**Six-axis industrial robot arm, 20 kg payload, 2300 mm reach**

**Who needs it**
- Integrators who load machine tools, move parts and weld. They buy from our dealers, whose technicians service the arm with ordinary hand tools.

**What it must do**
- Carry 20 kg, centred up to 100 mm ahead of the tool face and 50 mm to one side.
- Reach 2300 mm from the turning axis to the wrist centre.
- Speeds of at least 150°/s at the base, 100°/s at the shoulder, 180°/s at the elbow and 220°/s at each wrist axis.
- Travel: base ±180°, forearm roll ±180°, wrist tilt ±115°, tool ±300°.
- Return to a point within ±0.05 mm.
- Work two shifts, and hold the stretched arm without a rest.
- Hold its pose when power fails. Know its position after three months switched off.

**What it must fit**
- Floor: four M20 anchors on a 480 mm square. Low plinths stand 320 mm from the centre, in front and at both sides.
- Tools: ISO 9409-1-40-4-M6.
- Machine ports: the wrist enters a round 250 mm opening to a depth of 500 mm.
- Our cabinet, on 400 V three-phase.
- No more than 600 kg, for customers' lifting gear.

**Surroundings and safety**
- Oil mist and chips: IP54.
- ISO 10218-1. If the controls fail at full speed, reach and load, the base, shoulder and elbow must still be held at the ends of their travel.

**Volume, cost and our shop**
- 300 a year.
- Factory cost up to US$ 15,000, without the cabinet.
- We are machine builders with our own machining shop. No piece may need a tool dearer than US$ 15,000, and two fitters with a crane do the final assembly.

# The design

**What 20 kg at 2.3 metres asks**

I call the axes J1 to J6, from floor to tool. The worst pose is the arm stretched level. I set J2 235 mm ahead of J1 and give the lower arm 850 mm. The forearm is 1204 mm long and lies 160 mm above J3. That reaches 235 + 850 + √(1204² + 160²) = 2299.6 mm.

The load's centre is then 2.29 m from J2. With estimated link masses, J2 must hold (90×0.3 + 86×0.93 + 25×1.4 + 15×2.05 + 20×2.29) × 9.81 ≈ 2140 N m. J3 must hold (86×0.08 + 25×0.55 + 15×1.2 + 20×1.44) × 9.81 ≈ 660 N m.

A balancer on J2 is the usual relief. Here it would spare a drive that copes alone: a 28 N m motor through 141:1 gives 3130 N m continuously and 7800 N m at peak. I leave the balancer out, with its pivots and cost. The price is a large brake: 43 × 141 = 6060 N m, about three times the static moment.

J3 has 763 N m continuous and 1960 N m peak, through 100:1. Its continuous margin is the thinnest of the large axes. J1's drive lifts no weight, it only turns inertia. The stretched arm and load have about 410 kg m², so its 2680 N m peak gives 6.5 rad/s², and full speed in about half a second.

These joints need little backlash and must take tilting moments, so J1 to J4 get cycloidal reducers with their own main bearings. Planetary gearboxes would need separate joint bearings, and their backlash works against ±0.05 mm at 2.3 m. The J2 carrier is held by twelve M16 screws on a 102 mm radius. At peak each carries 7800 / (0.102 × 12) = 6.4 kN in shear, which friction holds: at 100 kN of clamping and a coefficient of 0.1, each gives 10 kN.

The lower arm stands on one side only. A forked arm would need a second bearing at each end and would block the place where the motors sit in line with their axes. The one-sided arm is a closed box 194 mm wide with 10 mm walls. I make it of ductile iron, as the same box in aluminium would bend more than twice as far. The mass limit leaves room for iron in the base, turret, lower arm and elbow. Forearm and wrist are A356 aluminium, because their mass loads every joint behind them.

**A full circle, with the harness inside**

A fixed J1 stop loses travel. The turret's lug is 37 mm wide and a stop finger 29 mm, at a radius of 206 mm; together they take about 18° out of the circle. So the finger is part of a dog that the lug swings 26° to either side. Rubber bumpers then stop J1 one degree past ±180°. The dog is milled in one piece from 42CrMo4, with its own 34 mm journal, so its screw only keeps it in. I estimate a runaway at 2.2 kJ and the twisting arm of the dog at 3.3 kJ, both still to be tested. A bent dog is replaced.

Sixteen leads and hoses rise through a 62 mm bore on J1. The alternative, a loop round the outside, would sweep over the plinths. Gripped at both ends, 1.05 m of harness takes 180°, or 171° a metre. Eleven of them go on in a 34.5 mm conduit up the lower arm, sliding through two swivel guides. I estimate its tightest bend at R108. Inside the forearm the wrist's four leads lie in an open coil, with at least 1.2 m between their grips, for J4's ±200°.

J1 and J4 therefore need hollow reducers, with their motors beside the axis. A spur pair and a centre gear bring J1 to 118:1 and J4 to 82:1. J4's main bearings alone carry the forearm. They are rated for 1764 N m of tilting moment; I estimate 390 N m at rest and 1400 N m in motion. The second figure holds only while the controller keeps J1 below 6.6 rad/s², together with J2 below 8 or J3 below 13, or a share of each.

**A wrist that enters a 250 mm port**

A 60 mm-frame motor is 114 mm long. On the J5 axis outside the fork it would end about 190 mm from the centre, and the port allows 125 mm. Motors at the elbow with concentric shafts and bevel gears would fit, but they add two gear sets to adjust, and backlash. So the J5 motor lies crosswise inside the fork, and a toothed belt takes its turning to an 80:1 strain-wave gear. The J6 motor sits in the tilting body and drives its 50:1 gear directly. The fork measures 196 × 112 mm, so its diagonal is at most 226 mm.

With the wrist bent, the load lies 0.23 m from J4 and J5: 20 × 9.81 × 0.23 = 45 N m. J4 gives 157 N m and J5 gives 63 N m, from which the hand's own weight takes a few. J6 needs 10 N m and has 39 N m.

The J5 gear is a bare component set, so I must supply its stiffness. A preloaded crossed-roller bearing beside it keeps its two halves square, and the far cheek only follows, on a ball bearing. Dowels carry the torque: at the 137 N m peak, four at 16 mm radius take 2.1 kN each. Their holes are reamed through the mating pieces. That leaves two marked pairs, and a spare must be reamed afresh.

**Three hundred a year**

Die-casting tools for pieces this size would far exceed the tool limit, and weldments would cost hours of fitting and stress relief. I choose sand castings, drafted 1.1° and given 3 mm of stock where they are machined. The lower arm's core needs two windows; one lid closes both and carries two of the conduit's clips. Gears are 16MnCr5, hobbed, case-hardened and ground. Flat covers are laser-cut 3 mm sheet.

The cost aim also decides repetition. J5 and J6 use the same type of 400 W motor, one wrist cover serves both sides, and all six bumpers are alike. Motors, reducers, bearings, seals and connectors are bought in standard sizes.

**Building and servicing**

The stop dog and cable tube go into the base. The turret, with its J1 reducer, is lowered over the tube and bolted from inside the dome. Then come the J1 motor, the J2 reducer, the lower arm and the J2 motor. The elbow is built aside and bolted on. The wrist is built on a bench and screwed to the forearm from inside the tube, which the J4 flange then closes. The harness goes in before the last covers. The J1 to J4 motors come off from outside, and zero marks restore the calibration. The J2 and J3 brakes leave with their motors and the arm would drop, so it must first hang from the customer's lifting gear. The lifting points aren't in the model yet, and the service manual must give this warning. Without J4's motor the forearm can roll, so the load comes off first. J1 to J4 each have two grease plugs. To change the wrist, the forearm must come off first, through J4's opened gear chamber; that is the price of a smooth neck without outside screws, and stays open.

**Against the brief**

The model that follows doesn't yet have the yielding end stops that J2 and J3 need. These, the belt's endurance test and the open sums below hold up its release.

- Payload: met on static torque at every axis; J3's heat over two shifts is to be tested, and the reducers' life worked out from a duty cycle.
- Reach: met to the nearest millimetre, at 2299.6 mm.
- Speed: met, at 172, 119, 206, 255, 330 and 407°/s. The J3 motor comes nearest to its limit, at 206 / 6 × 100 = 3430 rpm of 3600.
- Travel: met, at ±180° for J1, ±200° for J4, ±130° for J5 and ±360° for J6. The last three rely on software limits.
- Repeatability: to be tested.
- Holding without power: met on brake torque, with 6060 N m at J2, 1960 at J3, 197 at J4, 102 at J5 and 64 at J6, at least twice the static loads. But J5's brake acts through its belt. If that breaks, the hand and its load swing down, so the belt gets a fixed change interval, which an endurance test must still set. Taking it off frees the hand too, which must hang straight down beforehand.
- Position memory: a battery board, drilled for two AA holders, is to feed the encoders at 0.2 mA. Holders and cells aren't drawn yet. Three months need 0.44 Ah; to be tested.
- Anchors, tool face and 400 V supply: met, with 22 mm holes on the 480 mm square, the four M6 on a 40 mm circle, and 400 V motors. Whether our cabinet's drives give J2's 16 A, 40 A at peak, and read the encoders must be checked.
- Plinths: met. The base reaches 278 mm to the front and sides, and its connectors face the rear.
- Port: met with the wrist straight: no more than 226 mm across the fork, and 148 mm at the tube behind it, to the full 500 mm.
- Mass: met. The pieces add up to 542 kg, which leaves 58 kg for leads, hoses, grease and thicker castings. The first arm must be weighed.
- IP54: joints have gaskets, O-rings, lip seals or sealed bearings; to be tested.
- ISO 10218-1 and end stops: not met at the ends of J2 and J3; the rest is to be tested. At full J2 torque a bumper takes 7800 / 0.214 = 36 kN, which crushes its rubber; it is then replaced. The moving arm's ½ × 300 × 2.08² = 650 J adds some 200 kN over the 3.25 mm of rubber above the screw heads, so J2 and J3 need stops that yield further, as J1's dog does. Their stroke and strength must be worked out, and may cost some travel.
- Hand tools: met for motors, covers and grease, with lifting gear to hold the arm at J2 and J3; a new wrist gear pair needs reaming. Dealers therefore get the wrist as a finished exchange unit, reamed at our works, which is a dearer spare. Fitting it takes a driver that reaches some 540 mm into the tube; dealers must be asked whether they can do this, or the joint needs screws from outside.
- Final assembly by two fitters with a crane: to be tested.
- Factory cost and tool limit: not costed; castings, bought parts, hours and each pattern must be priced before release. Sand castings, shared parts and the missing balancer serve them.

The turret's thick toe and gusset may freeze after the walls that feed them. The foundry therefore sets chills against them, and I want the first casting sectioned there.

design.py (build123d, millimetres) builds the pieces and their assembly, and ends with product, the parts list, where each made piece names the folder of its shop programs. Its other words: bodies: what moves as one, the first standing still; joins: how the copies of a body hold; joints: a tree, each at 0 in the pose drawn; stops: copies that meet at the end of a range; couples: gears, screws, belts and cables; followers: pushed along until they touch; cables: drawn only; order: each copy with the way it comes from, and how far; show: about six seconds of the product at work; stands: false if it is held, hung or bolted down; mounted: what a wall, door or bench holds; pushed: stays until it is moved on; yearly: how many are made in a year; spec: the ratings, loads, sizes and flows of such a product; drives: what moves each axis; tools: tool points with their payload; tolerances: datums, sizes and fits that matter, by piece. Part 1 of 6:

FILE: design.py
"""Six-axis industrial robot arm, 20 kg payload, 2300 mm reach. It faces -x; the motors stand on the -y side."""

import math
from functools import cache
from typing import NamedTuple

from build123d import *


# ---------------------------------------------------------------- axes and links
SHOULDER_OFFSET, SHOULDER_HEIGHT = 235, 548
ARM_LENGTH, ELBOW_OFFSET, FOREARM_LENGTH, HAND_LENGTH = 850, 160, 1204, 125
ARM_LEAN, HAND_DROP = 35, 30
J2_RANGE, J3_RANGE, J5_RANGE = (-90, 135), (-185, 80), (-130, 130)  # from the upright zero pose, forward is plus

SHOULDER = Pos(-SHOULDER_OFFSET, 0, SHOULDER_HEIGHT)
ARM = SHOULDER * Rot(0, ARM_LEAN, 0)
ARM_TOP = Pos(0, 0, ARM_LENGTH)
ELBOW = ARM * ARM_TOP
J4_LINE = Pos(0, 0, ELBOW_OFFSET)
FOREARM = ELBOW * J4_LINE
FORK = FOREARM * Pos(-FOREARM_LENGTH, 0, 0)
HAND = FORK * Rot(0, -HAND_DROP, 0)

STOCK = 3  # on cast faces that are machined
DRAFT = 1.1  # degrees: cast walls lean by this from the parting
SLIP, WIDE_SLIP = 0.04, 0.12  # come off a spigot's diameter: the first for reducers, motors and bearing carriers, the second for flanges and covers
FINE_SLIP = 0.01  # H6/h5: what centres the J5 cup set
SHEET, GASKET, THIN_GASKET = 3, 1.5, 1  # cover plates, and rubber sheet as cut
GASKET_GAP, THIN_GAP = 0.8 * GASKET, 0.8 * THIN_GASKET  # as squeezed
WASHER, TOOTHED_WASHER = (8.4, 16, 1.6), (6.4, 11, 0.7)  # bore, outside, thickness
FLOAT = 0.4  # end play of a gear or shaft, in one bearing's seat
ZERO_PLATE, ZERO_PLATE_SCREWS, ZERO_LINE = (20, 12, 1.5), [(-6, 0), (6, 0)], 1.2

# ---------------------------------------------------------------- base
PLATE, PLATE_CORNER, FOOT_HEIGHT, FOOT_FROM, PLATE_TOP, PAD_TOP = 556, 45, 4, 160, 29, 35
ANCHOR_SQUARE, ANCHOR_HOLE = 480, 22
DOME_R, DOME_TOP, DOME_WALL, DOME_CEILING, NECK_R, NECK_TOP = 250, 150, 13, 124, 146, 157
BOX_FRONT, BOX_HALF, BOX_FLOOR, BOX_TOP, BOX_REAR, BOX_SLOPE, TUNNEL_HALF = 222, 155, 7, 200, 345, 10, 129
CELL_BOX_HALF, CELL_BOX_FACE, CELL_BOX_TOP = 126, 252, 139
PANEL, PANEL_RIM = (302, 190), 12
CELL_COVER, CELL_BOX_BACK, CELL_BOX_WALL = (240, 100), 214, 8
FLOOR_OPENING, FLOOR_PLATE_D, FLOOR_PLATE_SEAT, FLOOR_PLATE_BOLT_R = 410, 450, 9, 215
BASE_CLIP, BASE_CLIP_TURN, BUNDLE_D = (150, 40, 93), 45, 32
BASE_EARTH_AT, TURRET_EARTHS_AT, EARTH_BOSS = (150, -60, 100), [(160, -38), (70, 140)], 2
CONDUIT_D, CLIP_WALL, CLIP_TAB, CLIP_WIDTH, END_SOCKET = 34.5, 2.8, 9.5, 15, 10  # NW 29, half filled by its leads; the next smaller size would not take them
ENTRY_D, ENTRY_FLANGE, ENTRY_HEIGHT, ENTRY_BOLT_R = 104, 5, 16, 46  # the cable entry on the turret's crown
DOG_PIVOT, DOG_SEAT, DOG_THICK, DOG_REACH, DOG_HALF, DOG_HEIGHT, DOG_SWING = 290, 205, 24, 84, 14.5, 78, 26
DOG_BLOCK_GAP, DOG_BLOCK_TOP = 50, 233
DOG_HUB, DOG_JOURNAL, DOG_JOURNAL_LENGTH, DOG_BOSS, DOG_SHOULDER, DOG_BUMPER_AT = 44, 34, 42, 64, 60, 52
DOG_PLAY = 0.15  # off the journal, which is not ground after hardening
DOG_SCREW_SEAT = DOG_SEAT - DOG_JOURNAL_LENGTH - 0.5
J1_TUBE_D, J1_TUBE_BORE, J1_TUBE_FLANGE, J1_TUBE_SEAT, J1_TUBE_TOP, J1_TUBE_BOLT_R = 70, 62, 112, 141, 335, 47

# ---------------------------------------------------------------- turret
DRUM_TOP, SKIRT_R, TABLE_R, TABLE_UNDER, TABLE_TOP, CROWN_TOP = 255, 183, 236, 295, 317, 344
J1_MOTOR_TURN, J1_MOTOR_SEAT = 30, 365
TABLE_EARS, TABLE_EAR_THICK, TABLE_GATE = (50, 130, 230, 331), 14, 100  # clamping ears and the gate are milled off the rim
RING_R, RING_NEAR, RING_FAR, RECESS_R, RECESS_FLOOR = 184, -96, 117, 165, 22
SHOULDER_ROWS = [(RING_NEAR, 173, -241, -102), (-30, 176, -256, -68), (36, 180, -261, -59), (44, RING_R, -261, -58), (85, RING_R, -256, -58), (RING_FAR + STOCK, RING_R, -242, -58)]  # y, the ring's radius, toe, heel
FOOT_POCKET_ROWS = [(150, -228, -80), (-15, -228, -80), (-76, -224, -110)]  # y, toe, heel: the pocket follows the heel's curve
J2_MOTOR_SEAT, J2_WALL_FAR, J2_CASE_SEAT = 16, 48, 85
J1_BEARING, J1_UPPER_BEARING_AT, J1_LOWER_BEARING_AT = (85, 110, 13), 305, 233
J1_WHEEL_FACE, J1_SEAL = (291, 303), (70, 90, 10)
BLADE_AT, BLADE_THICK, BLADE_FOOT, BLADE_SCREWS, BLADE_LINE = 185, 4, 156, [(21, -8), (21, 8)], (3, 14)
J2_ZERO_TOP, J2_ZERO_TURN, J2_DATUM, J3_DATUM = 190, -7.5, 60, 48

# ---------------------------------------------------------------- lower arm
ARM_NEAR, HUB_NEAR, TOP_HUB_R = 160, 120, 118
ARM_HALF, ARM_WALL, ARM_EDGE, ARM_PARTING, ARM_GATE = 97, 10, 8, 165, 60
ARM_BACK = [(-190, 169), (0, 229, "arc"), (250, 269), (305, 271.5, "arc"), (380, 269), (700, 249), (840, 217, "arc"), (975, 183)]  # the far face: station, y
ARM_BEVEL = [(150, 135, 125), (190, 118, 140), (240, 106, 157), (300, 100, 160), (370, 97, 160), (500, 97, 160), (630, 97, 160), (700, 100, 160), (750, 108, 156)]  # the near edge: station, half width, y
ARM_LID_AT, ARM_LID_FACE, ARM_LID_SLOPE, ARM_LID = 520, 262, 3.5, (110, 330)
J2_LUG, J2_LUG_R, J2_LUG_FACE = (-16.5, 3.5), (190.5, 240), 87  # angles from the arm's line
J3_BLOCK_TURN, J3_BLOCK_R, J3_BLOCK_HALF, J3_BLOCK_FACE = 23.5, (134, 176), 24, 122
GUIDE_POST, J2_GUIDE_SEAT, J3_GUIDE_SEAT = 24, (269, 0, 63), (250, 13, -82)  # the conduit guides' posts: y, and their place off each hub's middle
J3_FILLER_AT, ARM_EARTH_AT = (0, 33), (46, 0)
BUMPER, BUMPER_PLATE, BUMPER_SCREWS = (33, 32, 8), 2, 18
OVERRUN = 1  # degrees from the end of a range to its bumper

# ---------------------------------------------------------------- elbow and forearm
ELBOW_R, ELBOW_NEAR, ELBOW_FAR, J3_MOTOR_SEAT = 125, 47, 116, 8
J3_WALL_FAR, J3_CASE_SEAT = 62, 92
J4_DRUM_R, J4_DRUM_FRONT, J4_DRUM_REAR, J4_MOTOR_SEAT = 115, -214, -132, -114
J4_COVER_R, J4_COVER_THICK, J4_COVER_BOLT_R, J4_OPENING = 90, 10, 82, 148
J4_COVER_BACK, J4_PINION_HOUSING_R, J4_PINION_ROOM_R = J4_DRUM_REAR + J4_COVER_THICK, 43, 33
J4_COVER_CORD, J4_COVER_GROOVE, J4_GLAND_THREAD, J4_GLAND_SEAT = 1.5, (2.2, 1.2), 32, -112
J4_BEARING, J4_WHEEL_FACE, J4_SEAL = (50, 65, 7), (-160, -148), (40, 52, 7)
J4_TUBE_D, J4_TUBE_BORE, J4_TUBE_SEAT, J4_TUBE_BOLT_R, J4_TUBE_END = 40, 34, 46, 29, -127.5
BRACKET_AT, BRACKET_SEAT, BRACKET_HEIGHT, BRACKET_THICK, BRACKET_FOOT = -209, -118, 170, 3, 15
FOREARM_FLANGE_R, FOREARM_REAR, FOREARM_SPIGOT, FOREARM_BOLT_R, FOREARM_WALL = 109, -272, 150, 98, 6
WRIST_SEAM, WRIST_SEAM_R, WRIST_SPIGOT, WRIST_BOLT_R, WRIST_BORE = 372, 74, 126, 51, 80  # from J5
FOREARM_LUG_TOP, FOREARM_LUG_AT, ELBOW_PAD_TOP, ELBOW_PAD_AT = 141, -286, 123, -176
HATCH, HATCH_AT, HATCH_FACE, HATCH_RIM = (132, 68), -716, 63, 12  # on the tube's far side
J4_COIL_R, J4_COIL_TURNS, J4_COIL_SPAN = 42, 3.5, (-365, -615)  # the wrist leads' coil in the tube

# ---------------------------------------------------------------- wrist
FORK_HALF, CHEEK_IN, CHEEK_OUT, COVER_OUT, COVER_END, FORK_NECK_R = 56, 71, 79, 98, 220, 58
COVER_WALL, COVER_RIM, COVER_EDGE, COVER_SCREW_SEAT, COVER_ROOM = 3.5, 12.5, 11, 86, 9
FORK_ROWS = [(COVER_END - 2.5, 2 * COVER_OUT + 1, 2 * FORK_HALF - 0.4, COVER_EDGE), (234, 175, 111, 17), (250, 139, 111, 34), (264, 119, 114, 51), (278, 115, 115, 55.5)]  # behind the covers: x, width, height, corner
J5_MOTOR_AT, J5_PLATE_SEAT, J5_PLATE, J5_PLATE_SCREWS = 165, 62, (78, 88, 8), (50, 78)
PULLEY_TEETH, BELT_PITCH, BELT_WIDTH, BELT_AT, PULLEY_FACE = 24, 5, 9, 87, 10  # HTD 5M
J5_BEARING, J5_BEARING_AT, PIVOT_BEARING, PIVOT_BEARING_AT = (80, 96, 8), 50.5, (65, 85, 10), 59  # the tilt body's crossed roller bearing on the near side, and ball bearing on the far
J5_BEARING_TOP, J5_SHOULDERS, J5_PINCH = J5_BEARING_AT + J5_BEARING[2], (85, 91), 0.1  # the shoulders for its inner and outer ring, and the gap left under each clamp
J5_CAP_SEAT, J5_CAP_BOLT_R, J5_RING_THICK, J5_RING_BOLT_R = 63, 51.2, 3, 36.2  # the bearing's cap and inner clamp ring
PIVOT_SPIGOT, PIVOT_BORE, PIVOT_FLANGE, PIVOT_BOLT_R, PIVOT_SHIM = 69, 59, (85, 4), 38.5, 0.5
J5_INPUT_TOP, J5_INPUT_NOSE, J5_INPUT_BEARING_AT, J5_EAR_R, J5_EAR_D, J5_FILLER_AT = 81.8, 70.3, 73.3, 46.5, 9, (-28, 0)  # the input plate
BORE_CLIP = (25.2, 1.3, 1.2, 1.9)  # a DIN 472 groove in the input bearing's seat and its width; the ring's thickness and wall
J5_DOWEL, J5_DOWEL_DEPTH, J5_OUT_DOWEL_R = (4, 12), 7.5, 16
J5_INPUT_BEARING, J5_TIP_BEARING, J5_INPUT_KEY, J5_CLAMP_THICK = (12, 24, 6), (8, 16, 5), (4, 4, 8), 3
LEAD_CLIP_AT, LEAD_CLIP_D, LEAD_CLIP_OFFSET = 111, 10, 13  # on the far cheek
HAND_CLIP_AT, COIL_R, COIL_TURNS = (35, -33), 23.5, 3.5  # the J6 leads' clip in the tilt body (y, z) and their coil
BARREL_R, BARREL_HALF, NOSE_R, NOSE_FRONT, TAIL_R = 55, 69, 58, -86, 87
J5_WALL, J6_CASE_SEAT, J6_PLATE_THICK = (32, 45), -68, 10
TOOL_D, TOOL_BORE, TOOL_PCD, TOOL_RING_D, TOOL_RING_THICK = 50, 25, 40, 90, 10  # ISO 9409-1-40-4-M6, with three more M6 between its four


# ---------------------------------------------------------------- bought drives, in usual frame sizes
class Servo(NamedTuple):
    """An AC servo with brake and encoder. Its face lies on z = 0, the body above and the shaft below."""
    label: str
    grams: int
    frame: float
    flange: float
    body: float
    cap: float
    pilot: float
    pcd: float
    screw: int
    shaft: float
    shaft_length: float
    key: tuple
    end_screw: int
    brake: float  # N m
    flying_leads: bool = False


J1_MOTOR = Servo("AC servo motor 130 frame, 3 kW, 9.55 N m, 4000 rpm max, 400 V", 12500, 130, 12, 222, 38, 110, 145, 8, 22, 55, (6, 6, 32), 6, 19.6)
J2_MOTOR = Servo("AC servo motor 180 frame, 4.4 kW, 28 N m, 3000 rpm max, 400 V", 27000, 180, 18, 212, 38, 114.3, 200, 12, 35, 65, (10, 8, 50), 8, 43)
J3_MOTOR = Servo("AC servo motor 130 frame, 2 kW, 9.55 N m, 3600 rpm max, 400 V", 10200, 130, 12, 192, 36, 110, 145, 8, 22, 55, (6, 6, 32), 6, 19.6)
J4_MOTOR = Servo("AC servo motor 80 frame, 750 W, 2.39 N m, 5000 rpm max, 400 V", 3400, 80, 8, 160, 0, 70, 90, 5, 19, 35, (6, 6, 20), 5, 2.39)
WRIST_MOTOR = Servo("AC servo motor 60 frame, 400 W, 1.27 N m, 5000 rpm max, 400 V", 1600, 60, 6, 114, 0, 50, 70, 4, 14, 30, (5, 5, 20), 4, 1.27, True)


class Cycloid(NamedTuple):
    """A two-stage cycloidal reducer. The case's seat lies on z = 0 and the carrier's output face at z = out.
    Its three cranks stand in one phase, so the teeth of sun and crank add up to a multiple of three. Inner sizes"""
    label: str
    grams: int
    d: float
    flange: float
    pilot: float
    back: float
    body: float
    front: float
    out_d: float
    out: float
    carrier_back: float
    bore: float
    case_bolts: tuple  # screw, radius, count, head's seat
    out_bolts: tuple  # screw, radius, angles after each crank, thread's depth (0: through)
    module: float
    sun: int
    crank: int
    pins: int
    gear_face: tuple
    section: float  # of its two main bearings
    sun_bearing: tuple = ()
    skirt: tuple = ()  # diameter and height of a wider foot of the case

    @property
    def ratio(self):
        return 1 + self.pins * self.crank / self.sun

    @property
    def crank_r(self):
        return self.module * (self.sun + self.crank) / 2


J1_UNIT = Cycloid("hollow cycloidal reducer, size 200C, 34.6 to 1, 1960 N m", 55600, 347, 95, 284, -12, 0, 95, 260, 102, 9, 80, (12, 158, 12, 60), (16, 100, (40, 60, 80), 28), 2, 60, 36, 56, (-7, 7), 17, J1_BEARING)
J2_UNIT = Cycloid("cycloidal reducer, size 320E, 141 to 1, 3136 N m", 44300, 325, 20, 284, -31, 284, 75, 245, 90, -31, 56, (12, 152, 16, 20), (16, 102, (36, 52, 68, 84), 26), 1.5, 18, 60, 42, (73, 87), 16)
J3_UNIT = Cycloid("cycloidal reducer, size 80E, 100 to 1, 784 N m", 13100, 222, 15, 190, -26, 190, 42, 160, 50, -26, 40, (8, 103, 16, 15), (12, 64, (41, 60, 79), 18), 1.25, 19, 47, 40, (38, 48), 13)
# The J4 unit's bearings alone carry the forearm, and are rated for 1764 N m of tilting moment (3528 in an emergency stop). With 20 kg 100 mm off the flange the forearm asks 390 at rest,
# and 1400 at the most within the controller's limits: J1 at 6.6 rad/s2 or at full speed, together with J2 at 8 rad/s2 or J3 at 13, or a share of each
# The J4 case is bolted from the front, so its counterbores can be seen in the gap behind the forearm's flange
J4_UNIT = Cycloid("hollow cycloidal reducer, size 50C, 32.2 to 1, 490 N m", 14600, 208, 36, 182, -22, 180, 44, 160, 50, -12, 48, (6, 97, 16, 16), (8, 62, (40, 60, 80), 0), 1.25, 60, 36, 52, (-24, -14), 13, J4_BEARING, (2 * J4_DRUM_R, 18))
J1_SPUR, J4_SPUR = (2, 30, 102), (1.5, 36, 92)  # module, pinion, wheel
J1_MOTOR_R, J4_MOTOR_R = (m * (a + b) / 2 for m, a, b in (J1_SPUR, J4_SPUR))
J2_SEAL, J3_SEAL = (50, 72, 8), (35, 52, 7)
J5_RATIO, J5_SPLINE_D, J5_SPLINE_WIDTH, J5_SPLINE_BOLT_R, J5_CUP_D, J5_CUP_LENGTH = 80, 85, 10, 37.5, 63.5, 21.8  # a cup component set of size 25
J5_BOSS_D, J5_BOSS_BORE, J5_BOSS_THICK, J5_OUT_BOLT_R, J5_HUB_LENGTH = 40, 20, 5, 15, 10
J5_SPLINE_AT = J5_WALL[1] + J5_CUP_LENGTH
J5_SPLINE_TOP, J5_CLAMP_AT = J5_SPLINE_AT + J5_SPLINE_WIDTH, J5_WALL[1] + J5_BOSS_THICK
WAVE_RING = (66, 1)  # the O-ring on the joint faces of both strain wave gears
J6_RATIO, J6_UNIT_D, J6_UNIT_BOLT_R, J6_PILOT, J6_BACK, J6_FLANGE, J6_OUT_BOLT_R, J6_PLATE_BOLT_R = 50, 106, 49, 84, 14, 10, 38.5, 37.5
J6_OUT = HAND_LENGTH - 24 + J6_CASE_SEAT

# ISO 4762: head diameter, key, pitch, clearance hole, counterbore
SCREW = {3: (5.5, 2.5, 0.5, 3.4, 6.5), 4: (7, 3, 0.7, 4.5, 8), 5: (8.5, 4, 0.8, 5.5, 10), 6: (10, 5, 1, 6.6, 11), 8: (13, 6, 1.25, 9, 15), 10: (16, 8, 1.5, 11, 18), 12: (18, 10, 1.75, 13.5, 20), 16: (24, 14, 2, 17.5, 26)}
KEYWAY = {12: 1.8, 14: 2.3, 19: 2.8, 22: 2.8, 35: 3.3}  # DIN 6885: depth in the hub
BUTTON = {3: (5.7, 1.65, 2), 4: (7.6, 2.2, 2.5), 5: (9.5, 2.75, 3)}  # ISO 7380: head diameter, height, key


# ---------------------------------------------------------------- planes, patterns and sketches
def up(z, x=0, y=0):
    return Plane((x, y, z), (1, 0, 0), (0, 0, 1))


def down(z, x=0, y=0):
    return Plane((x, y, z), (1, 0, 0), (0, 0, -1))


def near(y, x=0, z=0):
    """Faces the motors' side; its axes are x and z."""
    return Plane((x, y, z), (1, 0, 0), (0, -1, 0))


def far(y, x=0, z=0):
    """Faces the lower arm's side; its axes are -x and z."""
    return Plane((x, y, z), (-1, 0, 0), (0, 1, 0))


def front(x, y=0, z=0):
    """Faces the tool; its axes are -y and z."""
    return Plane((x, y, z), (0, -1, 0), (-1, 0, 0))


def rear(x, y=0, z=0):
    """Faces away from the tool; its axes are y and z."""
    return Plane((x, y, z), (0, 1, 0), (1, 0, 0))


def on(place, plane):
    return Plane(place * plane.location)


def behind(plane, z=0):
    """The plane at z above this one, facing the other way. Its y runs against this one's."""
    return Plane(plane.location * Pos(0, 0, z) * Rot(180, 0, 0))


def leaning(plane):
    """A cast wall that is drawn along the plane's y."""
    return Plane(plane.location * Rot(-DRAFT, 0, 0))


def polar(r, angle):
    return r * math.cos(math.radians(angle)), r * math.sin(math.radians(angle))


def ring(r, count, start=0):
    return [polar(r, start + 360 * k / count) for k in range(count)]


def corners(width, height):
    return [(i * width / 2, j * height / 2) for i in (-1, 1) for j in (-1, 1)]


def mirrored(points):
    return [(u, -v) for u, v in points]


def sector(radii, start, end):
    """Corners of a block between two radii, its angles counted from straight up toward the rear."""
    return [polar(r, 90 - a) for r, a in ((radii[0], start), (radii[0], end), (radii[1], end), (radii[1], start))]


def outline(points):
    """A face through (u, v) corners. A third number rounds that corner; "arc" makes the point the middle of an arc."""
    edges, points = [], list(points)
    for k, point in enumerate(points):
        before, after = points[k - 1], points[(k + 1) % len(points)]
        if point[-1] == "arc":
            edges.append(Edge.make_three_point_arc(before[:2], point[:2], after[:2]))
        elif after[-1] != "arc":
            edges.append(Edge.make_line(point[:2], after[:2]))
    face = Face(Wire(edges))
    for point in points:
        if len(point) == 3 and point[2] != "arc":
            face = face.fillet_2d(point[2], [face.vertices().sort_by_distance(point[:2])[0]])
    return face if face.normal_at().Z > 0 else -face


def rounded(width, height, radius, u=0, v=0):
    return outline([(u + i * width / 2, v + j * height / 2, radius) for i, j in ((-1, -1), (1, -1), (1, 1), (-1, 1))])


def disc(d, u=0, v=0):
    return Face(Wire.make_circle(d / 2, up(0, u, v)))


def slot(length, d, u=0, v=0):
    """Along u; length lies between the centres of its ends."""
    a, b, r = u - length / 2, u + length / 2, d / 2
    return outline([(a, v - r), (b, v - r), (b + r, v, "arc"), (b, v + r), (a, v + r), (a - r, v, "arc")])


def along_rim(rim, half_length, width, *corner):
    """A strip outside a round rim, about its +u side."""
    half, out = math.degrees(half_length / rim), rim + width
    return outline([(*polar(rim, -half), *corner), (rim, 0, "arc"), (*polar(rim, half), *corner), (*polar(out, half), *corner), (out, 0, "arc"), (*polar(out, -half), *corner)])


def eared(face, points, d, radius):
    """A face with round ears at these points, blended into its edge."""
    whole = (face + [disc(d, u, v) for u, v in points]).face()
    on_ear = lambda v: any(abs(math.dist((v.X, v.Y), p) - d / 2) < 1e-4 for p in points)
    return whole.fillet_2d(radius, [v for v in whole.vertices() if on_ear(v) and face.outer_wire().distance_to(v) < 1e-4])


def prism(plane, sketch, height, mode=Mode.ADD):
    """Extrudes a sketch from a plane, in the part that is being built."""
    extrude(plane * sketch, amount=abs(height), dir=plane.z_dir * math.copysign(1, height), mode=mode)


def lean(height):
    """How far a cast wall of this height leans."""
    return abs(height) * math.tan(math.radians(DRAFT))


def drafted(plane, sketch, height, angle=DRAFT, mode=Mode.ADD):
    """A prism whose walls lean in."""
    straight = Solid.extrude(sketch, (0, 0, height))
    walls = [face for face in straight.faces() if abs(face.normal_at().Z) < 0.5]
    add(plane.location * straight.draft(walls, Plane.XY, math.copysign(angle, height)), mode=mode)


def parted(*faces):
    """Leans the part's ends both ways from the parting; each face's x lies in the parting."""
    for face in faces:
        for way in (-1, 1):
            split(bisect_by=Plane(face.location * Rot(way * DRAFT, 0, 0)), keep=Keep.BOTTOM)


def ridged(width, height, radius, more=1):
    """A rounded rectangle whose sides lean from a parting through its middle; more, where they slope along the part too."""
    corner = width / 2 - more * lean(height / 2)
    side = [(corner, -height / 2, radius), (width / 2, 0), (corner, height / 2, radius)]
    return outline([*side, *((-u, *rest) for u, *rest in side[::-1])])


def turned(profile, plane=Plane.XY, mode=Mode.ADD):
    """Revolves a profile of (radius, height) about a plane's normal, in the part that is being built."""
    revolve(plane * (Plane.XZ * outline(profile)), Axis(plane.origin, plane.z_dir), mode=mode)


def band(inner, outer, z0, z1):
    return [(inner / 2, z0), (outer / 2, z0), (outer / 2, z1), (inner / 2, z1)]


def bosses(plane, points, d, height, mode=Mode.ADD):
    extrude([plane * disc(d, u, v) for u, v in points], amount=abs(height), dir=plane.z_dir * math.copysign(1, height), mode=mode)


def blend(part, radius):
    """Rounds the edges where the last feature met the part."""
    fillet(part.edges(Select.NEW), radius)


def gear(module, teeth):
    """An involute spur gear of 20 degrees, with a tooth on +x."""
    pitch = module * teeth / 2
    base, tip, root = pitch * math.cos(math.radians(20)), pitch + module, pitch - 1.25 * module
    involute = lambda r: math.tan(a := math.acos(min(base / r, 1))) - a
    half = lambda r: math.degrees((math.pi / 2 - BACKLASH) * module / (2 * pitch) + involute(pitch) - involute(r))
    foot, points = max(base, root + 0.25 * module), []
    middle, toe = (foot + tip) / 2, half(foot) + math.degrees(0.17 * module / root)
    for k in range(teeth):
        at = lambda r, a: polar(r, 360 * k / teeth + a)
        points += [at(root, -toe), at(foot, -half(foot)), (*at(middle, -half(middle)), "arc"), at(tip, -half(tip)), (*at(tip, 0), "arc"),
                   at(tip, half(tip)), (*at(middle, half(middle)), "arc"), at(foot, half(foot)), at(root, toe)]
    return outline(points)


BACKLASH = 0.05  # of the module, off each gear's tooth


# ---------------------------------------------------------------- machined features
class Cut(NamedTuple):
    """A machined feature. Its plane faces the tool; it goes depth below the plane and clears what stands up to above over it."""
    kind: str
    name: str
    plane: Plane
    at: tuple = ((0, 0),)
    d: float = 0
    depth: float = 0
    above: float = 0
    inner: float = 0
    lead: float = 0
    pitch: float = 0
    drill_depth: float = 0
    sketch: Face = None
    tool: float = 0


def bore(name, plane, d, depth=0, above=STOCK + 1, inner=0, lead=0, at=((0, 0),), tool=0):
    """A milled round seat or face; inner leaves a spigot standing, lead is the chamfer at its mouth."""
    return Cut("bore", name, plane, tuple(at), d, depth, above, inner, lead, tool=tool)


def pocket(name, plane, sketch, depth=0, above=STOCK + 1, tool=20):
    return Cut("pocket", name, plane, depth=depth, above=above, sketch=sketch, tool=tool)


def drilled(name, plane, at, d, depth, above=0):
    return Cut("drill", name, plane, tuple(at), d, depth, above)


def reamed(name, plane, at, d, depth, beyond=1):
    return Cut("ream", name, plane, tuple(at), d, depth, drill_depth=depth + beyond)


def sunk(name, plane, at, d, depth=0, above=0):
    """A counterbore or spot face with a flat floor."""
    return Cut("sink", name, plane, tuple(at), d, depth, above)


def tapped(name, plane, at, d, depth, pitch=0):
    pitch = pitch or SCREW[d][2]
    return Cut("tap", name, plane, tuple(at), d, depth, pitch=pitch, drill_depth=depth + 2.5 * pitch)


def stopped(name, plane, at, d, depth):
    """A tapped hole that must not break into the room behind it."""
    return tapped(name, plane, at, d, depth)._replace(drill_depth=depth + 1.6 * SCREW[d][2])


def line_bore(name, plane, d, depth):
    """The last cut of a seat that was roughed from the other side, taken through a bore in line with it."""
    return Cut("line", name, plane, d=d, depth=depth)


def zero_line(name, plane, r0, r1):
    """A fine groove along the plane's y."""
    return pocket(name, plane, Rot(0, 0, 90) * slot(r1 - r0, ZERO_LINE, (r0 + r1) / 2), 0.5, 0, 1)


def earth_point(name, plane):
    """A bright spot face and its thread; both are masked for painting."""
    return [sunk(name + " face", plane, [(0, 0)], 22, above=3), tapped(name, plane, [(0, 0)], 6, 12)]


def undercut(name, plane, d, depth, width, cutter, run=0):
    """A groove or back face that a disc cutter makes from inside a bore; it may run on along the plane's x."""
    return Cut("groove", name, plane.offset(width - depth), ((run, 0),), d, width, sketch=slot(run, d, run / 2) if run else disc(d), tool=cutter)


def screw_seats(name, plane, at, d, grip, sink=0, above=0):
    """Clearance holes under heads that lie sink below the plane."""
    return [drilled(name, plane, at, SCREW[d][3], sink + grip + 1, above), *([sunk(name + " heads", plane, at, SCREW[d][4], sink, above)] if sink or above else [])]


def grease_port(name, plane, at, depth, above=0):
    """For a DIN 908 M12x1.5 plug, sunk flush."""
    return [sunk(name + " seat", plane, at, 20, 3, above), tapped(name, plane.offset(-3), at, 12, 15, 1.5), drilled(name + " way", plane, at, 10.5, depth)]


def tap_drill(cut):
    return round(round((cut.d - cut.pitch) * 20) / 20, 2) if cut.kind == "tap" else cut.d - 0.2


def removed(cut):
    """The solids that a feature takes away."""
    if cut.sketch:
        return [Solid.extrude(cut.plane.offset(-cut.depth) * face, cut.plane.z_dir * (cut.depth + cut.above)) for face in cut.sketch.faces()]
    r, top, point = cut.d / 2, cut.above, math.tan(math.radians(20))
    if cut.kind == "drill":
        profile = [(0, top), (0, -cut.depth - r * point), (r, -cut.depth), (r, top)]
    elif cut.kind in ("tap", "ream"):
        core = tap_drill(cut) / 2
        unfinished = [(core, -cut.depth)] if cut.drill_depth != cut.depth else []
        profile = [(0, 0), (0, -cut.drill_depth - core * point), (core, -cut.drill_depth), *unfinished, (r, -cut.depth), (r, 0)]
    else:
        inner = cut.inner / 2
        mouth = [(r, -cut.lead), (r + cut.lead, 0)] if cut.lead else [(r, top)]
        profile = [(inner, top), (inner, -cut.depth), (r, -cut.depth), *mouth, *([(r + cut.lead, top)] if cut.lead and top else [])]
    shape = Solid.revolve(Plane.XZ * outline(profile), 360, Axis.Z)
    return [cut.plane.location * Pos(u, v) * shape for u, v in cut.at]


def machine(cuts):
    """Takes the features out of the part that is being built."""
    for cut in cuts:
        add(removed(cut), mode=Mode.SUBTRACT, clean=False)


def threads(cuts):
    return [{"male": False, "d": cut.d, "pitch": cut.pitch, "from": [round(v, 3) for v in cut.plane.from_local_coords((u, v, 0))],
             "to": [round(v, 3) for v in cut.plane.from_local_coords((u, v, -cut.depth))]} for cut in cuts if cut.kind in ("tap", "thread") for u, v in cut.at]


def case_bolts(unit):
    return ring(unit.case_bolts[1], unit.case_bolts[2], 180 / unit.case_bolts[2])


def out_bolts(unit):
    return [polar(unit.out_bolts[1], 120 * k + angle) for k in range(3) for angle in unit.out_bolts[2]]


def motor_bolts(motor):
    return ring(motor.pcd / 2, 4, 45)


def case_seat(name, plane, unit, pilot_depth, thread):
    return [bore(name + " pilot", plane, unit.pilot, pilot_depth, lead=1), tapped(name + " bolts", plane, case_bolts(unit), unit.case_bolts[0], thread)]


def motor_seat(name, plane, motor, face, thread):
    return [bore(name + " face", plane, face), bore(name + " pilot", plane, motor.pilot, 4, lead=0.5), tapped(name + " screws", plane, motor_bolts(motor), motor.screw, thread)]


# ---------------------------------------------------------------- where the drives and covers sit, in their links' coordinates
J1_SEAT = down(DRUM_TOP)
J1_MOTOR_ON = on(Rot(0, 0, J1_MOTOR_TURN), up(J1_MOTOR_SEAT, 0, -J1_MOTOR_R))
J2_SEAT, J2_MOTOR_ON = far(J2_CASE_SEAT), near(J2_MOTOR_SEAT)
J3_SEAT, J3_MOTOR_ON = far(J3_CASE_SEAT), near(J3_MOTOR_SEAT).rotated((0, 90, 0))
J4_SEAT, J4_MOTOR_ON = front(J4_DRUM_FRONT), rear(J4_MOTOR_SEAT, -J4_MOTOR_R).rotated((90, 0, 0))
J5_MOTOR_ON = far(-J5_PLATE_SEAT, J5_MOTOR_AT).rotated((0, -90, 0))
J6_SEAT, J6_MOTOR_ON = front(J6_CASE_SEAT), rear(J6_CASE_SEAT + J6_BACK + J6_PLATE_THICK).rotated((90, 0, 0))
PANEL_ON = on(Pos(BOX_REAR, 0, (BOX_FLOOR + BOX_TOP) / 2) * Rot(0, -BOX_SLOPE, 0), rear(0))
CELL_COVER_ON = far(CELL_BOX_FACE, 0, (PAD_TOP + CELL_BOX_TOP) / 2)
CELL_GLAND_ON = far(CELL_BOX_BACK, 86, CELL_COVER_ON.origin.Z)
ARM_LID_ON = on(Pos(0, ARM_LID_FACE, ARM_LID_AT) * Rot(ARM_LID_SLOPE, 0, 0), far(0))
CONDUIT_BRACKET_ON = on(Rot(-48, 0, 0), rear(J4_COVER_BACK, 22, 46))
BRACKET_ON = near(BRACKET_SEAT, BRACKET_AT + BRACKET_FOOT, BRACKET_HEIGHT)
BASE_EARTH_ON, TURRET_EARTHS_ON = down(BASE_EARTH_AT[2], *BASE_EARTH_AT[:2]), [up(CROWN_TOP + EARTH_BOSS, *spot) for spot in TURRET_EARTHS_AT]
J4_DRAIN_ON, LEAD_CLIP_ON = rear(J4_COVER_BACK, 12, -54), Plane((LEAD_CLIP_AT, CHEEK_OUT, -LEAD_CLIP_OFFSET), (0, 0, 1), (0, 1, 0))
HAND_CLIP_ON, HATCH_ON = Plane((0, *HAND_CLIP_AT), (0, 0, 1), (0, 1, 0)), far(HATCH_FACE, HATCH_AT)
# the zero plates have their line toward +y; each is set to the line that faces it when the robot is calibrated
J1_ZERO_ON = leaning(front(-BLADE_AT - 2.5, 0, BLADE_FOOT - 3 - ZERO_PLATE[1] / 2))
J2_ZERO_ON = up(J2_ZERO_TOP, round(J2_ZERO_TOP * math.tan(math.radians(J2_ZERO_TURN))), 76)
J3_ZERO_ON = on(Rot(0, 180 - J3_BLOCK_TURN, 0), Plane((0, J3_BLOCK_FACE, J3_BLOCK_R[0] + ZERO_PLATE[1] / 2 + 1), (-1, 0, 0), (0, -1, 0)))
ELBOW_ZERO_ON = on(Rot(0, 180 - J3_BLOCK_TURN, 0), up(ELBOW_R + 6, 0, ELBOW_FAR - 10))

PANEL_SCREWS = [*corners(PANEL[0] - 2 * PANEL_RIM, PANEL[1] - 2 * PANEL_RIM), *ring(PANEL[1] / 2 - PANEL_RIM, 2, 90), *ring(PANEL[0] / 2 - PANEL_RIM, 2)]
CELL_COVER_SCREWS = [*corners(CELL_COVER[0] - 18, CELL_COVER[1] - 18), *ring(CELL_COVER[1] / 2 - 9, 2, 90)]
ARM_LID_SCREWS = [*corners(44, ARM_LID[1] - 20), *corners(ARM_LID[0] - 20, 228), *corners(ARM_LID[0] - 20, 76)]
HATCH_SCREWS = [*corners(HATCH[0] - 48, HATCH[1] - HATCH_RIM), *ring((HATCH[1] - HATCH_RIM) / 2, 2, 90), *ring((HATCH[0] - HATCH_RIM) / 2, 2)]
FLOOR_PLATE_SCREWS, ENTRY_SCREWS, PIVOT_SCREWS = ring(FLOOR_PLATE_BOLT_R, 12, 15), ring(ENTRY_BOLT_R, 4, 45), ring(PIVOT_BOLT_R, 6)
BUMPER_HOLES = ring(BUMPER_SCREWS / 2, 2)
BRACKET_SCREWS = ring(20, 2, 90)
J2_PLUGS, J3_PLUGS = ring(124, 2, 152), [(0, -87)]
J4_COVER_SCREWS = [polar(J4_COVER_BOLT_R, way * a) for way in (-1, 1) for a in (21, 62, 103, 144)]
J4_LOBE_SCREWS = [(u - J4_MOTOR_R, v) for u, v in motor_bolts(J4_MOTOR) if u < 0]  # the motor's outer two screws go through the cover into the elbow
J4_INNER_SCREWS = [(u, v) for u, v in motor_bolts(J4_MOTOR) if v < 0]
FOREARM_BOLTS, WRIST_BOLTS, WRIST_DOWEL = ring(FOREARM_BOLT_R, 12, 15), ring(WRIST_BOLT_R, 8, 22.5), [(0, WRIST_BOLT_R)]
COVER_SCREWS = [*(polar(50, a) for a in (120, 180, 240)), *((29 + 43.5 * k, z) for k in range(5) for z in (-50, 50)), (214, 0)]
J5_SPLINE_BOLTS, J5_OUT_BOLTS = ring(J5_SPLINE_BOLT_R, 12, 15), ring(J5_OUT_BOLT_R, 8)
J5_EARS, J5_ZERO_PIN = [polar(J5_EAR_R, a) for a in (0, 35, 90, 150, -150, -90, -35)], [polar(50, 105)]  # the ears lie between the cover's screws, and clear of the belt
J5_OUT_DOWELS, J5_PLATE_DOWELS = ring(J5_OUT_DOWEL_R, 4, 22.5), [polar(J5_EAR_R, a) for a in (60, -60)]  # they carry J5's peak without friction: 2.1 and 1.5 kN each
J5_CAP_SCREWS, J5_RING_SCREWS = ring(J5_CAP_BOLT_R, 12, 15), ring(J5_RING_BOLT_R, 12)
J6_CASE_BOLTS, J6_OUT_BOLTS, J6_PLATE_BOLTS = ring(J6_UNIT_BOLT_R, 12, 15), ring(J6_OUT_BOLT_R, 16, 11.25), ring(J6_PLATE_BOLT_R, 4)


def stop_face(angle, r, y, way):
    """A face along a radius of a joint that lies on y, angle from straight up toward the rear; it looks rearward round the joint, or forward (way -1)."""
    return on(Rot(0, angle, 0), Plane((0, y, r), (0, 1, 0), (way, 0, 0)))


def dog_stop(side):
    """The seat of the bumper that the dog's flank meets at one end of its swing."""
    flank = DOG_SWING - math.degrees(math.asin((DOG_HUB / 2 - DOG_HALF) / DOG_REACH))
    return on(Pos(DOG_PIVOT, 0, DOG_SEAT + DOG_THICK / 2) * Rot(0, 0, -side * flank), leaning(Plane((-DOG_BUMPER_AT, side * (DOG_HUB / 2 + BUMPER[2]), 0), (side, 0, 0), (0, -side, 0))))


J1_STOPS = [dog_stop(side) for side in (-1, 1)]
J2_STOPS = [stop_face(J2_LUG[0] - J2_RANGE[1] - OVERRUN, 222, 92, 1).offset(-BUMPER[2]), stop_face(J2_LUG[1] - J2_RANGE[0] + OVERRUN, 214, 98, -1).offset(-BUMPER[2])]
J3_STOPS = [Plane(stop_face(180 + way * J3_BLOCK_TURN, sum(J3_BLOCK_R) / 2, J3_BLOCK_FACE + BUMPER[0] / 2, way).offset(J3_BLOCK_HALF - BUMPER[2]).location * Rot(0, -DRAFT, 0)) for way in (1, -1)]

# ================================================================ castings
# The main blends are drawn. The other edges and corners, which the pattern maker rounds to R3, are sharp here
# The aluminium castings come from the foundry in the T6 temper
@cache
def base_casting():
    with BuildPart() as part:
        edge = PLATE / 2 + 5
        prism(up(FOOT_HEIGHT), rounded(2 * edge, 2 * edge, 1), PLATE_TOP - FOOT_HEIGHT)
        for turn in range(0, 360, 90):
            corner = Rot(0, 0, turn)
            drafted(on(corner, up(FOOT_HEIGHT)), outline([(FOOT_FROM, edge), (FOOT_FROM, 205, 10), (205, FOOT_FROM, 10), (edge, FOOT_FROM), (edge, edge)]), -STOCK - FOOT_HEIGHT, 3)
            drafted(on(corner, up(PLATE_TOP)), outline([(189, edge), (125, 190), (190, 125), (edge, 189), (edge, edge)]), PAD_TOP - PLATE_TOP, 3)
        with BuildPart(mode=Mode.INTERSECT):
            for height in (-20, 40):
                drafted(up(BOX_FLOOR), rounded(PLATE, PLATE, PLATE_CORNER), height)
        for spot in corners(ANCHOR_SQUARE, ANCHOR_SQUARE):
            turned([(0, 0), (22, 0), (21.5, 2), (0, 2)], up(PAD_TOP, *spot))
        turned([(0, PLATE_TOP), (DOME_R + 3, PLATE_TOP), (DOME_R, PLATE_TOP + 4), (226, 91, "arc"), (166, DOME_TOP), (NECK_R + lean(10), DOME_TOP, 3), (NECK_R, NECK_TOP + STOCK), (0, NECK_TOP + STOCK)])
        blend(part, 3)
        # tunnel to the connector box, relieved for the zero blade
        with BuildPart():
            prism(near(TUNNEL_HALF + 5), outline([(60, PLATE_TOP), (BOX_FRONT + 8, PLATE_TOP), (BOX_FRONT + 8, 184), (110, DOME_TOP - 1), (60, DOME_TOP - 1)]), 2 * TUNNEL_HALF + 10)
            drafted(up(BOX_FLOOR), rounded(400, 2 * TUNNEL_HALF + 4, 5, 260), BOX_TOP, mode=Mode.INTERSECT)
        turned([(NECK_R + 2, DOME_TOP + 2), (BLADE_AT + 8, DOME_TOP + 2), (BOX_FRONT - 6, 186), (NECK_R + 1, 186)], mode=Mode.SUBTRACT)
        with BuildPart():
            drafted(up(BOX_FLOOR), outline([(BOX_FRONT - 2, -TUNNEL_HALF - 3), (BOX_FRONT + 23, -BOX_HALF), (400, -BOX_HALF), (400, BOX_HALF), (BOX_FRONT + 23, BOX_HALF), (BOX_FRONT - 2, TUNNEL_HALF + 3)]), BOX_TOP - BOX_FLOOR)
            split(bisect_by=PANEL_ON.offset(STOCK), keep=Keep.BOTTOM)
        # battery box
        drafted(up(PLATE_TOP), rounded(2 * CELL_BOX_HALF, 160, 5, 0, CELL_BOX_FACE + STOCK + 1 - 80), CELL_BOX_TOP - PLATE_TOP)
        # the two gusseted blocks that the stop dog swings against, and its seat
        for side, face in zip((-1, 1), J1_STOPS):
            drafted(up(BOX_TOP), rounded(71, 15, 2, 270, side * (DOG_BLOCK_GAP + 7)), DOG_BLOCK_TOP - BOX_TOP)
            for x in (244.5, 299.5):
                with BuildPart():
                    prism(rear(x - 6), outline([(side * 58, BOX_TOP), (side * 108, BOX_TOP), (side * 84, DOG_BLOCK_TOP), (side * 58, DOG_BLOCK_TOP)]), 12)
                    drafted(up(BOX_TOP), rounded(9.6, 300, 1, x), 40, mode=Mode.INTERSECT)
                blend(part, 5)
            with BuildPart():
                prism(face, outline([(-20, -20), (20, -20), (19, 25), (-19, 25)]), -12)
                prism(up(BOX_TOP - 1), rounded(300, 300, 1, DOG_PIVOT), DOG_BLOCK_TOP - BOX_TOP + 1, Mode.INTERSECT)
                split(bisect_by=Plane(face.location * Pos(0, 0, -11) * Rot(2 * DRAFT, 0, 0)))
            with BuildPart(mode=Mode.SUBTRACT):
                prism(face, rounded(80, 60, 1), 25)
                split(bisect_by=up(BOX_TOP))
        turned([(0, BOX_TOP - 1), (DOG_HUB / 2 + 3, BOX_TOP - 1), (DOG_HUB / 2 + 2, DOG_SEAT + STOCK), (0, DOG_SEAT + STOCK)], up(0, DOG_PIVOT))
        # zero block, and the notch for the grease plug
        with BuildPart():
            seat = [J1_ZERO_ON.from_local_coords((0, v, 0)) for v in (-7, ZERO_PLATE[1] / 2)]
            prism(near(20), outline([(-150, 120), (-BLADE_AT - 8.5, 120), (-BLADE_AT - 8, 137), *((p.X, p.Z) for p in seat), (-150 - lean(35), seat[1].Z)]), 40)
            drafted(up(120), rounded(200, 37, 1, -BLADE_AT), 40, mode=Mode.INTERSECT)
        with BuildPart(mode=Mode.SUBTRACT):
            prism(near(-NECK_R + 3), outline([(-36, NECK_TOP + 5), (0, 110, 14), (36, NECK_TOP + 5)]), 92)
            split(bisect_by=leaning(near(-NECK_R + 0.7, 0, 142)))
        add(base_hollow(), mode=Mode.SUBTRACT)
    return part.part


@cache
def base_hollow():
    """Dome, tunnel and connector box are one room, which the floor plate closes; the battery box is walled off"""
    with BuildPart() as part:
        turned([(0, -30), (FLOOR_OPENING / 2 - 2, -30), (FLOOR_OPENING / 2, 24, 4), (DOME_R - DOME_WALL - 2, 30), (214, 84, "arc"), (172, DOME_CEILING), (J1_TUBE_BORE / 2, DOME_CEILING, 6), (J1_TUBE_BORE / 2 - 1.5, 190), (0, 190)])
        prism(near(-NECK_R + 14), outline([(-44, 140), (0, 86, 26), (44, 140)]), 100, Mode.SUBTRACT)
        prism(rear(120), rounded(2 * (TUNNEL_HALF - DOME_WALL), 100, 12, 0, 78), 130)
        with BuildPart():
            prism(rear(BOX_FRONT + 18), rounded(2 * BOX_HALF - 30, BOX_TOP - PLATE_TOP - 12, 16, 0, (BOX_TOP + PLATE_TOP - 14) / 2), 140)
            split(bisect_by=PANEL_ON.offset(-16), keep=Keep.BOTTOM)
        prism(PANEL_ON.offset(-30), rounded(PANEL[0] - 4 * PANEL_RIM, PANEL[1] - 4 * PANEL_RIM - 2, 14), 65)
        prism(far(CELL_BOX_BACK - CELL_BOX_WALL), rounded(2 * CELL_BOX_HALF, 130, 3, 0, 87), 60, Mode.SUBTRACT)
        prism(far(CELL_BOX_BACK, 0, CELL_COVER_ON.origin.Z), rounded(CELL_COVER[0] - 36, CELL_COVER[1] - 36, 10), 70)
        turned([(0, DOG_SCREW_SEAT - 29), (11, DOG_SCREW_SEAT - 29, 4), (13, DOG_SCREW_SEAT - 8, 4), (DOG_BOSS / 2 - 2, DOG_SCREW_SEAT - 5, 6), (DOG_BOSS / 2, BOX_TOP), (0, BOX_TOP)], up(0, DOG_PIVOT), Mode.SUBTRACT)
        for x, y, z in (BASE_CLIP, BASE_EARTH_AT):
            turned([(0, z - 2), (10, z - 2), (14, 135), (0, 135)], up(0, x, y), Mode.SUBTRACT)
    return part.part


BASE_PLUG_ON, BASE_GATE = near(-NECK_R + 3, 0, 142), 70  # the gate is milled off the plate's front edge


def base_cuts():
    out = DRUM_TOP - J1_UNIT.out
    anchors = corners(ANCHOR_SQUARE, ANCHOR_SQUARE)
    return [
        *(pocket("foot", down(0), rounded(140, 140, 11, u, v)) for u, v in corners(PLATE - 116, PLATE - 116)),
        *screw_seats("carrier bolts", down(DOME_CEILING + 1), out_bolts(J1_UNIT), 16, out - DOME_CEILING, above=3),
        bore("floor plate seat", down(FOOT_HEIGHT), FLOOR_PLATE_D + 2, FLOOR_PLATE_SEAT - FOOT_HEIGHT, above=1),
        tapped("floor plate screws", down(FLOOR_PLATE_SEAT), FLOOR_PLATE_SCREWS, 5, 9.5),
        *earth_point("earth screw", BASE_EARTH_ON),
        sunk("harness clamp seat", down(BASE_CLIP[2], *BASE_CLIP[:2]), [(0, 0)], 24, above=3),
        tapped("harness clamp", down(BASE_CLIP[2], *BASE_CLIP[:2]), [(0, 0)], 6, 13),
        bore("neck", up(NECK_TOP), 2 * NECK_R + 4),
        bore("carrier seat", up(NECK_TOP), J1_UNIT.out_d, NECK_TOP - out, lead=1),
        bore("cable tube seat", up(out), J1_TUBE_FLANGE + 2, out - J1_TUBE_SEAT),
        bore("cable tube pilot", up(J1_TUBE_SEAT), J1_TUBE_D + 4, 11, lead=1),
        tapped("cable tube screws", up(J1_TUBE_SEAT), ring(J1_TUBE_BOLT_R, 4, 45), 5, 10),
        drilled("grease riser", up(out), [(0, -112)], 8, 11),
        sunk("anchor seats", up(PAD_TOP), anchors, 48, above=3),
        drilled("anchor holes", up(PAD_TOP), anchors, ANCHOR_HOLE, PAD_TOP + 1, above=3),
        tapped("jack screws", up(PAD_TOP), [*corners(500, 412), *corners(412, 500)], 10, PAD_TOP + 3),
        reamed("dowel seats", up(PAD_TOP), corners(416, 416), 10, PAD_TOP + 1),
        bore("dog journal", up(DOG_SEAT, DOG_PIVOT), DOG_JOURNAL, DOG_SEAT - DOG_SCREW_SEAT, lead=1, tool=16),
        bore("dog seat", up(DOG_SEAT, DOG_PIVOT), DOG_HUB + 10),
        tapped("dog screw", up(DOG_SCREW_SEAT), [(DOG_PIVOT, 0)], 10, 19),
        *(tapped("bumper screws", face, BUMPER_HOLES, 5, 10) for face in J1_STOPS),
        tapped("zero plate screws", J1_ZERO_ON, ZERO_PLATE_SCREWS, 3, 6),
        pocket("panel face", PANEL_ON, rounded(PANEL[0] + 10, PANEL[1] + 10, 1)),
        tapped("panel screws", PANEL_ON, PANEL_SCREWS, 5, 11),
        pocket("battery cover face", up(PAD_TOP + 0.5), rounded(2 * CELL_BOX_HALF + 24, 21, 10.2, 0, CELL_BOX_FACE + 10.5), above=CELL_BOX_TOP - PAD_TOP),
        tapped("battery cover screws", CELL_COVER_ON, CELL_COVER_SCREWS, 5, 11),
        tapped("gland", CELL_GLAND_ON, [(0, 0)], 12, CELL_BOX_WALL + 4, 1.5),
        drilled("gland way", CELL_GLAND_ON, [(0, 0)], 10.5, 30),
        tapped("name plate holes", near(-BOX_HALF, 298, 87), corners(76, 54), 4, 8.5),
        pocket("J1 drain face", up(131), rounded(30, 13, 6.2, 0, BASE_PLUG_ON.origin.Y - 6.5), above=30, tool=12),
        pocket("gate", up(FOOT_HEIGHT - 1), rounded(26, 2 * BASE_GATE, 10.5, 0.7 - PLATE / 2 - 13), above=PLATE_TOP),
        tapped("J1 drain", BASE_PLUG_ON, [(0, 0)], 12, 15, 1.5),
        drilled("J1 drain way", BASE_PLUG_ON, [(0, 0)], 10.5, 30),
    ]


def make_base():
    with BuildPart() as part:
        add(base_casting())
        machine(base_cuts())
    return part.part


def shoulder_section(y, r, toe, heel):
    """The shoulder ring and its foot, across J2: a tangent falls to the toe in front, an upright to the table behind."""
    dx, dz = toe + SHOULDER_OFFSET, TABLE_TOP + 4 - SHOULDER_HEIGHT
    tangent = math.degrees(math.atan2(dz, dx) - math.acos(r / math.hypot(dx, dz)))
    rim = lambda angle: tuple(a + b for a, b in zip(polar(r, angle), (-SHOULDER_OFFSET, SHOULDER_HEIGHT)))
    back = -math.degrees(math.acos((heel + SHOULDER_OFFSET) / r))
    return near(y) * outline([(toe, TABLE_UNDER), (heel, TABLE_UNDER), rim(back), (*rim(90), "arc"), rim(tangent), (toe, TABLE_TOP + 4)])


@cache
def turret_casting():
    with BuildPart() as part:
        with BuildPart():
            sections = [shoulder_section(*row) for row in SHOULDER_ROWS]
            for span in (sections[:3], sections[2:4], sections[3:]):
                loft(span)
            prism(rear(-450), outline([(RING_NEAR, 413), (20, 754), (-120, 754), (-120, 413)]), 450, Mode.SUBTRACT)
        turned([(0, DRUM_TOP - STOCK), (SKIRT_R - lean(27), DRUM_TOP - STOCK), (SKIRT_R, 279, 6), (200, TABLE_UNDER, 6), (TABLE_R + lean(TABLE_TOP - TABLE_UNDER), TABLE_UNDER), (TABLE_R, TABLE_TOP, 4), (222, TABLE_TOP + 1, 6), (187, CROWN_TOP, 10), (0, CROWN_TOP)])
        blend(part, 5)
        prism(up(TABLE_UNDER), outline([(-150, -170), (SHOULDER_ROWS[0][2] + 1, RING_NEAR), (-150, RING_NEAR)]), TABLE_TOP - TABLE_UNDER + 2)
        # the arch that braces the shoulder: a web with the harness's window, and a flange round it
        arch = [(-110, 658), (140, 466), (191, 404, "arc"), (205, 322)]
        prism(near(80), outline([*arch, (-110, 322)]), 22)
        prism(near(80), outline([(-58, 335), (75, 335), (75, 425, 30), (-25, 497, 25), (-58, 470, 12)]), 22, Mode.SUBTRACT)
        prism(near(60), outline([*arch, (187, 322), (174, 398, "arc"), (129, 452), (-110, 635)]), 36)
        loft([near(60) * outline([(-70, 480), (30, 530), (-70, 606)]), near(10) * outline([(-70, 560), (-40, 590), (-70, 612)])])
        # J1 motor pad, with corner posts and two bosses for a user's cable clamp
        pad = J1_MOTOR_ON.offset(TABLE_TOP - 5 - J1_MOTOR_SEAT)
        drafted(pad, rounded(141, 157, 8, 0, -10), J1_MOTOR_SEAT - TABLE_TOP + 4)
        blend(part, 5)
        for spot in corners(128, 128):
            drafted(pad, disc(35, *spot), J1_MOTOR_SEAT - TABLE_TOP + 3)
        drafted(J1_MOTOR_ON.offset(-2), rounded(132, 132, 12), STOCK + 2)
        for u in (-35, 35):
            prism(J1_MOTOR_ON.offset(-26), rounded(22, 20, 5, u, -85), 23)
        # J1 stop lug, J2 stop blocks and the J2 zero boss
        drafted(up(TABLE_UNDER + 3), outline([(-170, -30.5), (-200, -18.5, 10), (-234.5, -18.5, 3), (-234.5, 18.5, 3), (-200, 18.5, 10), (-170, 30.5)]), DRUM_TOP - STOCK - TABLE_UNDER - 3)
        blend(part, 5)
        prism(on(SHOULDER, J2_STOPS[0]), rounded(44, 70, 3, 0, -16), -32)
        prism(on(SHOULDER, J2_STOPS[1]), rounded(38, 60, 3, -1, 10), -36)
        prism(on(SHOULDER, J2_ZERO_ON), rounded(30, 46, 6, 0, -15), -18)  # its top is level
        for boss in TURRET_EARTHS_ON:
            turned([(0, -6), (11, -6), (9.5, 2), (0, 2)], boss)
        turned([(0, -RECESS_FLOOR), (RECESS_R - 5, -RECESS_FLOOR, 8), (RECESS_R + 1, -RING_NEAR + 5), (0, -RING_NEAR + 5)], on(SHOULDER, near(0)), Mode.SUBTRACT)
        blend(part, 3)
        prism(on(SHOULDER, near(RECESS_FLOOR)), rounded(184, 184, 20), RECESS_FLOOR - J2_MOTOR_SEAT + STOCK)
        add(turret_hollows(), mode=Mode.SUBTRACT)
    return part.part


@cache
def turret_hollows():
    """The J1 gear chamber with its pinion pocket, the J2 reducer's room, and a pocket in the foot"""
    with BuildPart() as part:
        pilot, bearing, boss = J1_UNIT.pilot / 2 - STOCK, J1_BEARING[1] / 2 - STOCK, J1_BEARING[1] / 2 + 14
        turned([(0, 220), (pilot - 1.6, 220), (pilot, 296, 4), (171, 296, 8), (171, 324, 10), (boss + 2, 324, 6), (boss, J1_UPPER_BEARING_AT - STOCK), (bearing, J1_UPPER_BEARING_AT - STOCK), (bearing, 315), (34, 315), (32.7, 375), (0, 375)])
        turned([(0, -95), (36, -95, 4), (36, -58, 4), (51.5, -46, 4), (50, 30), (0, 30)], J1_MOTOR_ON)
        pilot, flange = J2_UNIT.pilot / 2 - STOCK, J2_UNIT.d / 2 + 1 - STOCK
        turned([(0, -20), (J2_DATUM / 2 - STOCK, -20), (J2_DATUM / 2 - STOCK, J2_WALL_FAR, 3), (pilot, J2_WALL_FAR, 3), (pilot, J2_CASE_SEAT + STOCK), (flange, J2_CASE_SEAT + STOCK), (flange, 150), (0, 150)], on(SHOULDER, far(0)))
        with BuildPart():
            loft([near(y) * outline([(toe, 312, 8), (-186, 312, 8), (-186, 339, 6), (heel, 339, 10), (heel, 520), (toe, 520)]) for y, toe, heel in FOOT_POCKET_ROWS], ruled=True)
            bosses(on(SHOULDER, near(160)), [(0, 0)], 2 * RING_R, 260, Mode.SUBTRACT)
    return part.part


TURRET_CLIP, TURRET_CLIP_TURN, J1_FILLER, J1_SEAL_AT = (8, 165), 25, (130, -8), J1_UPPER_BEARING_AT + J1_BEARING[2] + J1_SEAL[2] + 4
